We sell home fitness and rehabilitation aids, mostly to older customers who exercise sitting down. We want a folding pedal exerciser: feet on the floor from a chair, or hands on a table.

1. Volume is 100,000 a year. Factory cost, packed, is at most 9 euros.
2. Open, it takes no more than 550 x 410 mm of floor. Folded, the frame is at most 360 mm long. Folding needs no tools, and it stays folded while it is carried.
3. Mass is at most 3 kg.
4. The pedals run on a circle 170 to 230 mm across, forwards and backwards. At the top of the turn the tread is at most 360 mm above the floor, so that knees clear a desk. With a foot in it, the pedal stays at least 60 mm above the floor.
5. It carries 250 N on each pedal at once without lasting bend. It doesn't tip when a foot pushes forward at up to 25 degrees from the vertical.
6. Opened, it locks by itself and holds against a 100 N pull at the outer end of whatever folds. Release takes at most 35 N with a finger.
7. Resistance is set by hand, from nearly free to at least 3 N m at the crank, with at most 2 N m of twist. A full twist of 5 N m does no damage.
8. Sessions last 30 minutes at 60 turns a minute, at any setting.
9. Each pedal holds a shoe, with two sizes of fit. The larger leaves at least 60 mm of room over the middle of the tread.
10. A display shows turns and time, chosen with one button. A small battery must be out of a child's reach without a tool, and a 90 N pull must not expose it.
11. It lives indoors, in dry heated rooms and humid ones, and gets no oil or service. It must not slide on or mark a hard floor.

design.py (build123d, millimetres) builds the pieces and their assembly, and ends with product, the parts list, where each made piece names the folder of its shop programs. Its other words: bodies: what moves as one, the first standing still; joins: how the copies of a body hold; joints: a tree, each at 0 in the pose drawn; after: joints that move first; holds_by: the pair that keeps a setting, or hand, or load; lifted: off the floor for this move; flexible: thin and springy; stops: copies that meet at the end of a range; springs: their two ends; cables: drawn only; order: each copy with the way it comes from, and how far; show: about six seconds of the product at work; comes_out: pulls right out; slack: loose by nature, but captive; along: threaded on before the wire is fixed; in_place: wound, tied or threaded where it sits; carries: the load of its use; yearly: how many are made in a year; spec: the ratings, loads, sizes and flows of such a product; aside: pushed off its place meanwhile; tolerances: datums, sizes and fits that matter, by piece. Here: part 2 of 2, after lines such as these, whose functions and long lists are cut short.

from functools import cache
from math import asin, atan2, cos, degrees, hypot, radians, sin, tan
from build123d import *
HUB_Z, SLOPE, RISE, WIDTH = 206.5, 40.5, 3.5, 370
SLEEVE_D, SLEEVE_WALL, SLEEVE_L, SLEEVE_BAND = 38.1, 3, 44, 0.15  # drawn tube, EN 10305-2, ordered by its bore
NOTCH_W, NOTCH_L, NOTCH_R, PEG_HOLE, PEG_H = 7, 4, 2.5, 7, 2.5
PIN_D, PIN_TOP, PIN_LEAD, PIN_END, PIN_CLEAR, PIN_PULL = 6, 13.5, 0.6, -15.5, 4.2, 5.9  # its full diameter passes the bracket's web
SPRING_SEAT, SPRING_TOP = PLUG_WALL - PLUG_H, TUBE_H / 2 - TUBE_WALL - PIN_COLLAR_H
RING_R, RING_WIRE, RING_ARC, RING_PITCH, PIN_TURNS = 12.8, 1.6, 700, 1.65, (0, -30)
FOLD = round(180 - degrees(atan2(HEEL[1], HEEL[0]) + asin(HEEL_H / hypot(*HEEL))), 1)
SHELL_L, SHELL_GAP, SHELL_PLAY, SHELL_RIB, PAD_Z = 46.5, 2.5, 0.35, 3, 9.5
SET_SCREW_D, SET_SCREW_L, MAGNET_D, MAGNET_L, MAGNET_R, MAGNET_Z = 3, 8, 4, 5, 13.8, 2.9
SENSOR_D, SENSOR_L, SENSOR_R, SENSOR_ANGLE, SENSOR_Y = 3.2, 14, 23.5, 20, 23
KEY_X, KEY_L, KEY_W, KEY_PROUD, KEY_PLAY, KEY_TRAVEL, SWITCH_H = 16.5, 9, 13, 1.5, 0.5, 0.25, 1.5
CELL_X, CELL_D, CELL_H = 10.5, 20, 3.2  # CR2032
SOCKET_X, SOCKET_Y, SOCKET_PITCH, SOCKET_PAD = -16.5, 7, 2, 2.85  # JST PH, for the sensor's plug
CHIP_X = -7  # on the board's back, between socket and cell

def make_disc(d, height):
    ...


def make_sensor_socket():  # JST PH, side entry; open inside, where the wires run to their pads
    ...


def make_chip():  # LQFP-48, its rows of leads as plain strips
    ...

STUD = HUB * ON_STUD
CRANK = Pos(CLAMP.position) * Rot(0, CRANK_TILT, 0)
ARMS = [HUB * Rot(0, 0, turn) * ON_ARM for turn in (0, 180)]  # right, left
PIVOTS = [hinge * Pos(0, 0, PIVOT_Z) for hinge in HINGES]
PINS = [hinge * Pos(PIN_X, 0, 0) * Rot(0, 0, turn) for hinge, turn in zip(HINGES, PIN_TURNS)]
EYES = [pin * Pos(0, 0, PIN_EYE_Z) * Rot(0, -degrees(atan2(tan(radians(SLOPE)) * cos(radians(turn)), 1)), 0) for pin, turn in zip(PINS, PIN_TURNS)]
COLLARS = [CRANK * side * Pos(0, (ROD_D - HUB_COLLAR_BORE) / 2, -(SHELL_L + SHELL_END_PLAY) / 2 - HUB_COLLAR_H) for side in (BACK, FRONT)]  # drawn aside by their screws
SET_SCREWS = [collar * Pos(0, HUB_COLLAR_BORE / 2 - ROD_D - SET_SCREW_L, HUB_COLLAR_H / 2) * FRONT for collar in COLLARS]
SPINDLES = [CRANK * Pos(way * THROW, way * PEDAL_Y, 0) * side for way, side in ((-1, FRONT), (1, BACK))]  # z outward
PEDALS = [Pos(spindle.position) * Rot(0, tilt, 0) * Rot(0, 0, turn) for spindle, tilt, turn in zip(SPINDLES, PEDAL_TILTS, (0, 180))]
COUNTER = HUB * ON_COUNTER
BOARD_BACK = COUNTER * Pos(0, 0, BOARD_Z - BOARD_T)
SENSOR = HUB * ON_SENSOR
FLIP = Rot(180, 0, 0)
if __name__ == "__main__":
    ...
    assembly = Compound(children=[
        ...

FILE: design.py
        BOARD_BACK * Pos(SOCKET_X, SOCKET_Y, 0) * FLIP * make_sensor_socket(),  # Sensor socket-1
        BOARD_BACK * Pos(CHIP_X, SOCKET_Y, 0) * FLIP * make_chip(),  # Chip-1
        BOARD_BACK * Pos(CELL_X, 0, 0) * FLIP * make_disc(CELL_D, CELL_H),  # Cell-1
    ])


def at(place, x=0, y=0, z=0):
    """A point given in a place's own coordinates."""
    return [round(v, 3) for v in (place * Pos(x, y, z)).position]

def way(place, x=0, y=0, z=0):
    """A direction given in a place's own coordinates."""
    return [round(v, 5) for v in (place * Pos(x, y, z)).position - place.position]


def copies(name, *numbers):
    return [f"{name}-{n}" for n in numbers]


def made(name, material, finish):
    return {name: {"folder": name.lower().replace(" ", "_"), "material": material, "finish": finish}}


GREY, BLACK, TUBE = "#8d9794 paint", "#1b1b1d plastic", "mild steel S235"
LEGS, SIDES = ((1, "right"), (2, "left")), ((1, "front"), (2, "rear"))

product = {
    "name": "Folding pedal exerciser",
    "yearly": 100000,
    "pieces": {
        **made("Hub sleeve", "structural steel S355", GREY), **made("Arm", TUBE, GREY), **made("Tie plate", "structural steel S355", GREY), **made("Hinge bracket", "structural steel S355", GREY), **made("Leg", TUBE, GREY), **made("Floor bar", TUBE, GREY),
        **made("Foot", "rubber EPDM", "black rubber"), **made("Hinge cover", "PP", BLACK), **made("Knuckle", "PA6-GF30", BLACK),
        **made("Lock pin", "cold-heading steel C10C", "zinc steel"), **made("Lock spring", "stainless spring steel 301", "stainless steel"), **made("Pull ring", "stainless spring steel 301", "stainless steel"),
        **made("Crank", "structural steel S355", "chrome"), **made("Pressure plate", "structural steel S355", "zinc steel"), **made("Pressure spring", "spring steel", "blackened steel"),
        **made("Friction shell", "PA6", BLACK), **made("Bearing shell", "PA6", BLACK),  # a heat-stabilised grade
        **made("Hub collar", "aluminium A380", "black paint"), **made("Knob", "PA6-GF30", BLACK), **made("Pedal", "PP", BLACK), **made("Pedal stop", "acetal (POM)", BLACK), **made("End cap", "TPE", BLACK),
        **made("Strap", "TPE", "#232326 plastic"),
        **made("Front housing", "ABS", BLACK), **made("Rear housing", "ABS", BLACK), **made("Counter case", "ABS", BLACK), **made("Button", "ABS", "#c0281e plastic"),
        **made("Board", "FR4", "green"),
        "Weld nut": {"bought": "hexagon weld nut with pilot DIN 929 M8", "material": "mild steel S235", "finish": GREY, "threads": [{"male": False, "d": 8, "pitch": 1.25, "from": [0, 0, -0.9], "to": [0, 0, 6.5]}]},
        "Knob stud": {"bought": "ISO4017 M8x45"},
        "Pivot screw": {"bought": "pan head screw M5 x 55, cross recess, class 8.8, plain shank 44 long", "material": "bolt steel 23MnB4", "finish": "zinc steel",
                        "threads": [{"male": True, "d": 5, "pitch": 0.8, "from": [0, 0, -44], "to": [0, 0, -55]}]},
        "Disc spring": {"bought": "disc spring washer 12 x 5.2 x 0.6, 0.95 high", "material": "spring steel", "finish": "blackened steel", "flexible": True},
        "Pivot washer": {"bought": "round spacer 5.3 x 10 x 3", "material": "steel", "finish": "zinc steel"}, "Pivot nut": {"bought": "ISO7040 M5"},
        "Knuckle screw": {"bought": "TAPPING 3.5x13"}, "Housing screw": {"bought": "TAPPING 3.5x13"}, "Middle screw": {"bought": "TAPPING 3.5x32"}, "Board screw": {"bought": "TAPPING 2.2x6.5"},
        "Pedal screw": {"bought": "ISO7045 M6x12 with thread lock patch"},
        "Pedal washer": {"bought": "large washer ISO 7093 6.4 x 18 x 1.6", "material": "steel", "finish": "zinc steel"},
        "Set screw": {"bought": "cup-point socket set screw ISO 4029 M3 x 8 with thread lock patch", "material": "alloy steel 42CrMo4", "finish": "blackened steel",
                      "threads": [{"male": True, "d": SET_SCREW_D, "pitch": 0.5, "from": [0, 0, 0], "to": [0, 0, -SET_SCREW_L]}]},
        "Magnet": {"bought": "neodymium magnet 4 x 5, grade N35SH, 150 C", "material": "neodymium", "finish": "nickel", "grams": 0.5},
        "Reed sensor": {"bought": "sleeved reed sensor 3.2 x 14, normally open, 10 to 15 AT, 10 V 10 mA, two leads of 110 mm with a JST PH plug", "material": "glass", "finish": "black plastic", "grams": 0.5},
        "LCD": {"bought": "segment LCD glass 28 x 29, 3 V, 4 commons", "material": "glass", "finish": "#9aa08c plastic", "grams": 4},
        "Contact strip": {"bought": "self-supporting soft-sided elastomer LCD connector 32 x 2 x 6", "material": "silicone", "finish": "grey rubber"},
        "Key switch": {"bought": "tactile switch 5.2 x 5.2 x 1.5, 2.6 N, 12 V 50 mA", "finish": "steel", "grams": 0.1},
        "Key plunger": {"bought": "tactile switch 5.2 x 5.2 x 1.5, 2.6 N, 12 V 50 mA", "finish": "brass", "grams": 0.02},
        "Sensor socket": {"bought": "JST PH side-entry socket S2B-PH-SM4-TB, 2 ways", "finish": "white plastic", "grams": 0.3},
        "Chip": {"bought": "microcontroller with LCD driver, 3 V, 4 commons, LQFP-48", "finish": "black plastic", "grams": 0.2},
        "Cell clip": {"bought": "coin cell retainer clip 20 mm", "material": "phosphor bronze", "finish": "nickel", "flexible": True},
        "Cell": {"bought": "coin cell CR2032 3 V", "material": "stainless steel", "finish": "stainless steel", "grams": 3},
    },
    "bodies": {
        "frame": ["Hub sleeve-1"],
        "crank": ["Crank-1", "Magnet-1", *copies("Hub collar", 1, 2), *copies("Set screw", 1, 2), *copies("Pedal stop", 1, 2), *copies("Pedal washer", 1, 2), *copies("Pedal screw", 1, 2)],
        **{f"{side} pedal": [f"Pedal-{n}", f"Strap-{n}", f"End cap-{n}"] for n, side in SIDES},
        "knob": ["Knob-1", "Knob stud-1"],
        **{f"{side} leg": [f"Leg-{n}", f"Floor bar-{n}", f"Knuckle-{n}", f"Knuckle screw-{n}", f"Lock spring-{n}", *copies("Foot", 2 * n - 1, 2 * n)] for n, side in LEGS},
        **{f"{side} pin": [f"Lock pin-{n}"] for n, side in LEGS},
        **{f"{side} ring": [f"Pull ring-{n}"] for n, side in LEGS},
        "button": ["Button-1", "Key plunger-1"],
    },
    "joins": [
        ["Weld nut-1", "Hub sleeve-1", "weld"],  # all welds are MIG; the nut goes on first, and the left arm's upper seam takes in its near edge
        *[join for n in (1, 2) for join in (
            [f"Arm-{n}", "Hub sleeve-1", "weld"], [f"Hinge bracket-{n}", f"Arm-{n}", "weld"], [f"Leg-{n}", f"Floor bar-{n}", "weld"],
            [f"Tie plate-{n}", "Arm-1", "weld"], [f"Tie plate-{n}", "Arm-2", "weld"],
            [f"End cap-{n}", f"Pedal-{n}", "press"],
            [f"Strap-{n}", f"Pedal-{n}", "snap"])],  # buttoned on by stretching its holes, at the longer of two lengths
        *[[f"Foot-{n}", f"Floor bar-{(n + 1) // 2}", "press"] for n in (1, 2, 3, 4)],
        ["Magnet-1", "Hub collar-2", "glue"], ["Knob-1", "Knob stud-1", "overmould"], ["Reed sensor-1", "Rear housing-1", "glue"],
        ["Counter case-1", "Front housing-1", "snap"], ["Counter case-1", "Rear housing-1", "snap"],
        ["Key switch-1", "Board-1", "solder"], ["Cell clip-1", "Board-1", "solder"], ["Sensor socket-1", "Board-1", "solder"], ["Chip-1", "Board-1", "solder"], ["Cell-1", "Cell clip-1", "clamp"],
    ],
    "joints": [
        {"name": "crank", "type": "hinge", "on": "frame", "moves": "crank", "at": at(CRANK), "axis": [0, 1, 0], "holds_by": ["Friction shell-1", "Crank-1"]},
        # A foot keeps each pedal level; left alone it may tip over and hang strap down
        *[{"name": f"{side} pedal", "type": "hinge", "on": "crank", "moves": f"{side} pedal", "at": at(PEDALS[n - 1]), "axis": [0, 1, 0], "holds_by": "hand"} for n, side in SIDES],
        # 0 is the heaviest setting, 3.3 N m, with the spring flat. Half a turn back the spring is slack and the crank runs free.
        {"name": "knob", "type": "screw", "on": "frame", "moves": "knob", "at": at(STUD), "axis": way(STUD, z=1), "pitch": 1.25, "range": [0, 3600], "comes_out": True,
         "holds_by": ["Knob stud-1", "Pressure spring-1"]},
        # The pin locks the open leg and is let go once it is out of the bracket; the arm then lays the ring over. The disc spring's drag keeps the leg folded.
        # The leg that folds second comes to rest on the first, at 134 degrees
        *[joint for n, side in LEGS for joint in (
            {"name": f"{side} fold", "type": "hinge", "on": "frame", "moves": f"{side} leg", "at": at(PIVOTS[n - 1]), "axis": way(PIVOTS[n - 1], y=1), "range": [0, FOLD],
             "after": {f"{side} pin.slide": PIN_CLEAR, f"{side} pin.turn": PIN_TURNS[n - 1], f"{side} ring": -48}, "lifted": True, "holds_by": [f"Lock pin-{n}", f"Hinge bracket-{n}"]},
            {"name": f"{side} pin", "type": "turn-slide", "on": f"{side} leg", "moves": f"{side} pin", "at": at(PINS[n - 1]), "axis": way(PINS[n - 1], z=-1), "range": [0, PIN_PULL]},
            {"name": f"{side} ring", "type": "hinge", "on": f"{side} pin", "moves": f"{side} ring", "at": at(EYES[n - 1]), "axis": way(EYES[n - 1], y=1), "slack": True})],
        {"name": "button", "type": "slide", "on": "frame", "moves": "button", "at": at(COUNTER, KEY_X), "axis": way(COUNTER, z=-1), "range": [0, KEY_TRAVEL]},
    ],
    "stops": [
        {"joint": "knob", "at": 0, "between": ["Knob stud-1", "Pressure spring-1"]},
        {"joint": "button", "at": KEY_TRAVEL, "between": ["Key plunger-1", "Key switch-1"]},
        *[stop for n, side in LEGS for stop in (
            {"joint": f"{side} fold", "at": 0, "between": [f"Leg-{n}", f"Hinge bracket-{n}"]},
            {"joint": f"{side} fold", "at": FOLD, "between": [f"Knuckle-{n}", f"Arm-{n}"]},
            {"joint": f"{side} pin.slide", "at": 0, "between": [f"Lock pin-{n}", f"Leg-{n}"]},
            {"joint": f"{side} pin.slide", "at": PIN_PULL, "between": [f"Lock pin-{n}", f"Knuckle-{n}"]})],
    ],
    "springs": [{"copy": f"Lock spring-{n}", "from": [f"{side} leg", at(PINS[n - 1], z=SPRING_SEAT)], "to": [f"{side} pin", at(PINS[n - 1], z=SPRING_TOP)]} for n, side in LEGS],
    "cables": [{"d": 0.9, "finish": colour, "through": [  # a loop of slack lets the counter lift out to be unplugged
        ["frame", at(SENSOR, 0.7 * side, 0, SENSOR_L), way(SENSOR, z=1)], ["frame", at(BOARD_BACK, -20, side - 15, -4), way(COUNTER, x=1)],
        ["frame", at(BOARD_BACK, -4 - side, -9, -4), way(COUNTER, y=1)], ["frame", at(BOARD_BACK, -22, -3 - side, -4), way(COUNTER, x=-1)],
        *[["frame", at(BOARD_BACK, SOCKET_X + x, SOCKET_Y + side * SOCKET_PITCH / 2, z), way(COUNTER, x=1)] for x, z in ((-4.5, -2.5), (SOCKET_PAD, -0.5))]]}
        for side, colour in ((-1, "red plastic"), (1, "black plastic"))],
    "order": [
        {"group": "frame", "steps": [
            {"put": ["Hub sleeve-1"]},
            {"put": ["Weld nut-1"], "from": way(STUD, z=1), "travel": 20},
            *[{"put": [f"Arm-{n}"], "from": way(ARMS[n - 1], x=1), "travel": 30} for n in (1, 2)],
            *[{"put": [f"Tie plate-{n}"], "from": [0, 2 * n - 3, 0], "travel": 15} for n in (1, 2)],
            *[{"put": [f"Hinge bracket-{n}"], "from": way(ARMS[n - 1], z=1), "travel": 40} for n in (1, 2)]]},
        *[step for n, side in LEGS for step in (
            {"group": f"{side} tee", "steps": [
                {"put": [f"Floor bar-{n}"]},
                {"put": [f"Leg-{n}"], "from": way(ARMS[n - 1], x=-1), "travel": 30},
                *[{"put": [f"Foot-{2 * n - 1 + k}"], "from": [0, 2 * k - 1, 0], "travel": 50} for k in (0, 1)]]},
            {"group": f"{side} leg", "steps": [
                {"put": [f"Knuckle-{n}"]},
                {"put": [f"Lock spring-{n}"], "from": way(ARMS[n - 1], z=1), "travel": 25},
                {"put": [f"Lock pin-{n}"], "from": way(ARMS[n - 1], z=1), "travel": 35},
                {"put": [f"@{side} tee"], "from": way(ARMS[n - 1], x=1), "travel": 60, "aside": {f"Lock pin-{n}": way(ARMS[n - 1], z=-PIN_PULL)}},
                {"put": [f"Knuckle screw-{n}"], "from": way(ARMS[n - 1], z=-1), "travel": 15},
                {"put": [f"Pull ring-{n}"], "in_place": "threaded"}]})],
        {"group": "brake shoe", "steps": [{"put": ["Friction shell-1"]}, *[{"put": [put], "from": way(STUD, z=1), "travel": 15} for put in ("Pressure plate-1", "Pressure spring-1")]]},
        *[{"group": f"{side} pedal", "steps": [{"put": [f"Pedal-{n}"]}, {"put": [f"Strap-{n}"], "in_place": "opened"}]} for n, side in SIDES],

        {"group": "knob", "steps": [{"put": ["Knob stud-1"]}, {"put": ["Knob-1"], "from": way(STUD, z=1), "travel": 30}]},  # joined in the mould
        {"group": "board", "steps": [
            {"put": ["Board-1"]},
            {"put": ["Key switch-1", "Key plunger-1"], "from": way(COUNTER, z=1), "travel": 10},
            {"put": ["Cell clip-1", "Sensor socket-1", "Chip-1"], "from": way(COUNTER, z=-1), "travel": 10}]},
        {"group": "counter", "steps": [
            {"put": ["Counter case-1"]},
            *[{"put": put, "from": way(COUNTER, z=-1), "travel": 20} for put in (["LCD-1", "Button-1"], copies("Contact strip", 1, 2), ["@board"], copies("Board screw", 1, 2, 3, 4))],
            {"put": ["Cell-1"], "from": way(COUNTER, x=1), "travel": 35}]},
        {"put": ["Crank-1"]},
        {"put": ["@frame"], "along": "Crank-1"},  # the crank is snaked through the coated frame's empty sleeve
        {"put": ["Bearing shell-1"], "path": [way(STUD, z=PEG_H + 0.5), [0, -SHELL_L - 1, 0], way(STUD, z=-40)], "aside": {"Crank-1": way(STUD, z=PEG_H + 0.5)}},
        {"put": ["@brake shoe"], "path": [[0, SHELL_L + 1, 0], way(STUD, z=40)]},
        {"put": copies("Hub collar", 1, 2), "along": "Crank-1"},  # the second is set against a feeler of SHELL_END_PLAY
        *[{"put": [f"Set screw-{n}"], "from": way(SET_SCREWS[n - 1], z=1), "travel": 10} for n in (1, 2)],
        {"put": ["Magnet-1"], "from": way(COLLARS[1], x=1), "travel": 10},  # in a 150 C epoxy
        *[step for n, side in LEGS for step in (
            {"put": [f"Hinge cover-{n}"], "from": way(ARMS[n - 1], z=1), "travel": 40},
            {"put": [f"@{side} leg"], "from": way(ARMS[n - 1], z=-1), "travel": 40},
            {"put": [f"Disc spring-{n}"], "from": way(ARMS[n - 1], z=-1), "travel": 20},
            {"put": [f"Pivot screw-{n}"], "from": way(ARMS[n - 1], y=-1), "travel": 65},
            *[{"put": [f"{name}-{n}"], "from": way(ARMS[n - 1], y=1), "travel": 15} for name in ("Pivot washer", "Pivot nut")])],  # the nut draws the cheeks in until the leg stays folded
        {"put": ["Rear housing-1"], "along": "Crank-1"},

        {"put": ["Reed sensor-1"], "from": [0, -1, 0], "travel": 60},
        {"put": copies("Housing screw", 3, 4), "from": [0, 1, 0], "travel": 15},
        {"put": ["Front housing-1"], "along": "Crank-1"},
        {"put": [*copies("Housing screw", 1, 2), "Middle screw-1"], "from": [0, -1, 0], "travel": 40},
        {"put": ["@counter"], "from": way(COUNTER, z=1), "travel": 25},  # the sensor is plugged in first
        *[{"put": [put], "from": way(SPINDLES[n - 1], z=1), "travel": 110} for n, side in SIDES
          for put in (f"Pedal stop-{n}", f"@{side} pedal", f"Pedal washer-{n}", f"Pedal screw-{n}", f"End cap-{n}")],
        {"put": ["@knob"], "from": way(STUD, z=1), "travel": 25},
    ],
    "show": [
        {"move": {"button": KEY_TRAVEL}, "seconds": 0.3}, {"move": {"button": 0, "knob": 120}, "seconds": 0.7},
        {"move": {"crank": 720, "front pedal": -720, "rear pedal": -720}, "seconds": 2.4, "steady": True},
        {"move": {"knob": 0}, "seconds": 0.6},
        {"move": {"crank": 1080, "front pedal": -1080, "rear pedal": -1080}, "seconds": 2, "steady": True},
    ],
    "tolerances": {"Hub sleeve": {"general": "ISO 2768-mK", "features": [{"at": [0, 0, 0], "d": SLEEVE_D - 2 * SLEEVE_WALL, "size": [-SLEEVE_BAND, SLEEVE_BAND]}]}},
    "carries": [{"on": copies("Pedal", 1, 2), "newtons": 500}],  # both feet, 250 N each
    "spec": {"size": [490, WIDTH, None], "grams": 2530, "volts": 3,
             "loads": [{"joint": "knob", "newton_metres": 5}]},  # a hand's full twist
}
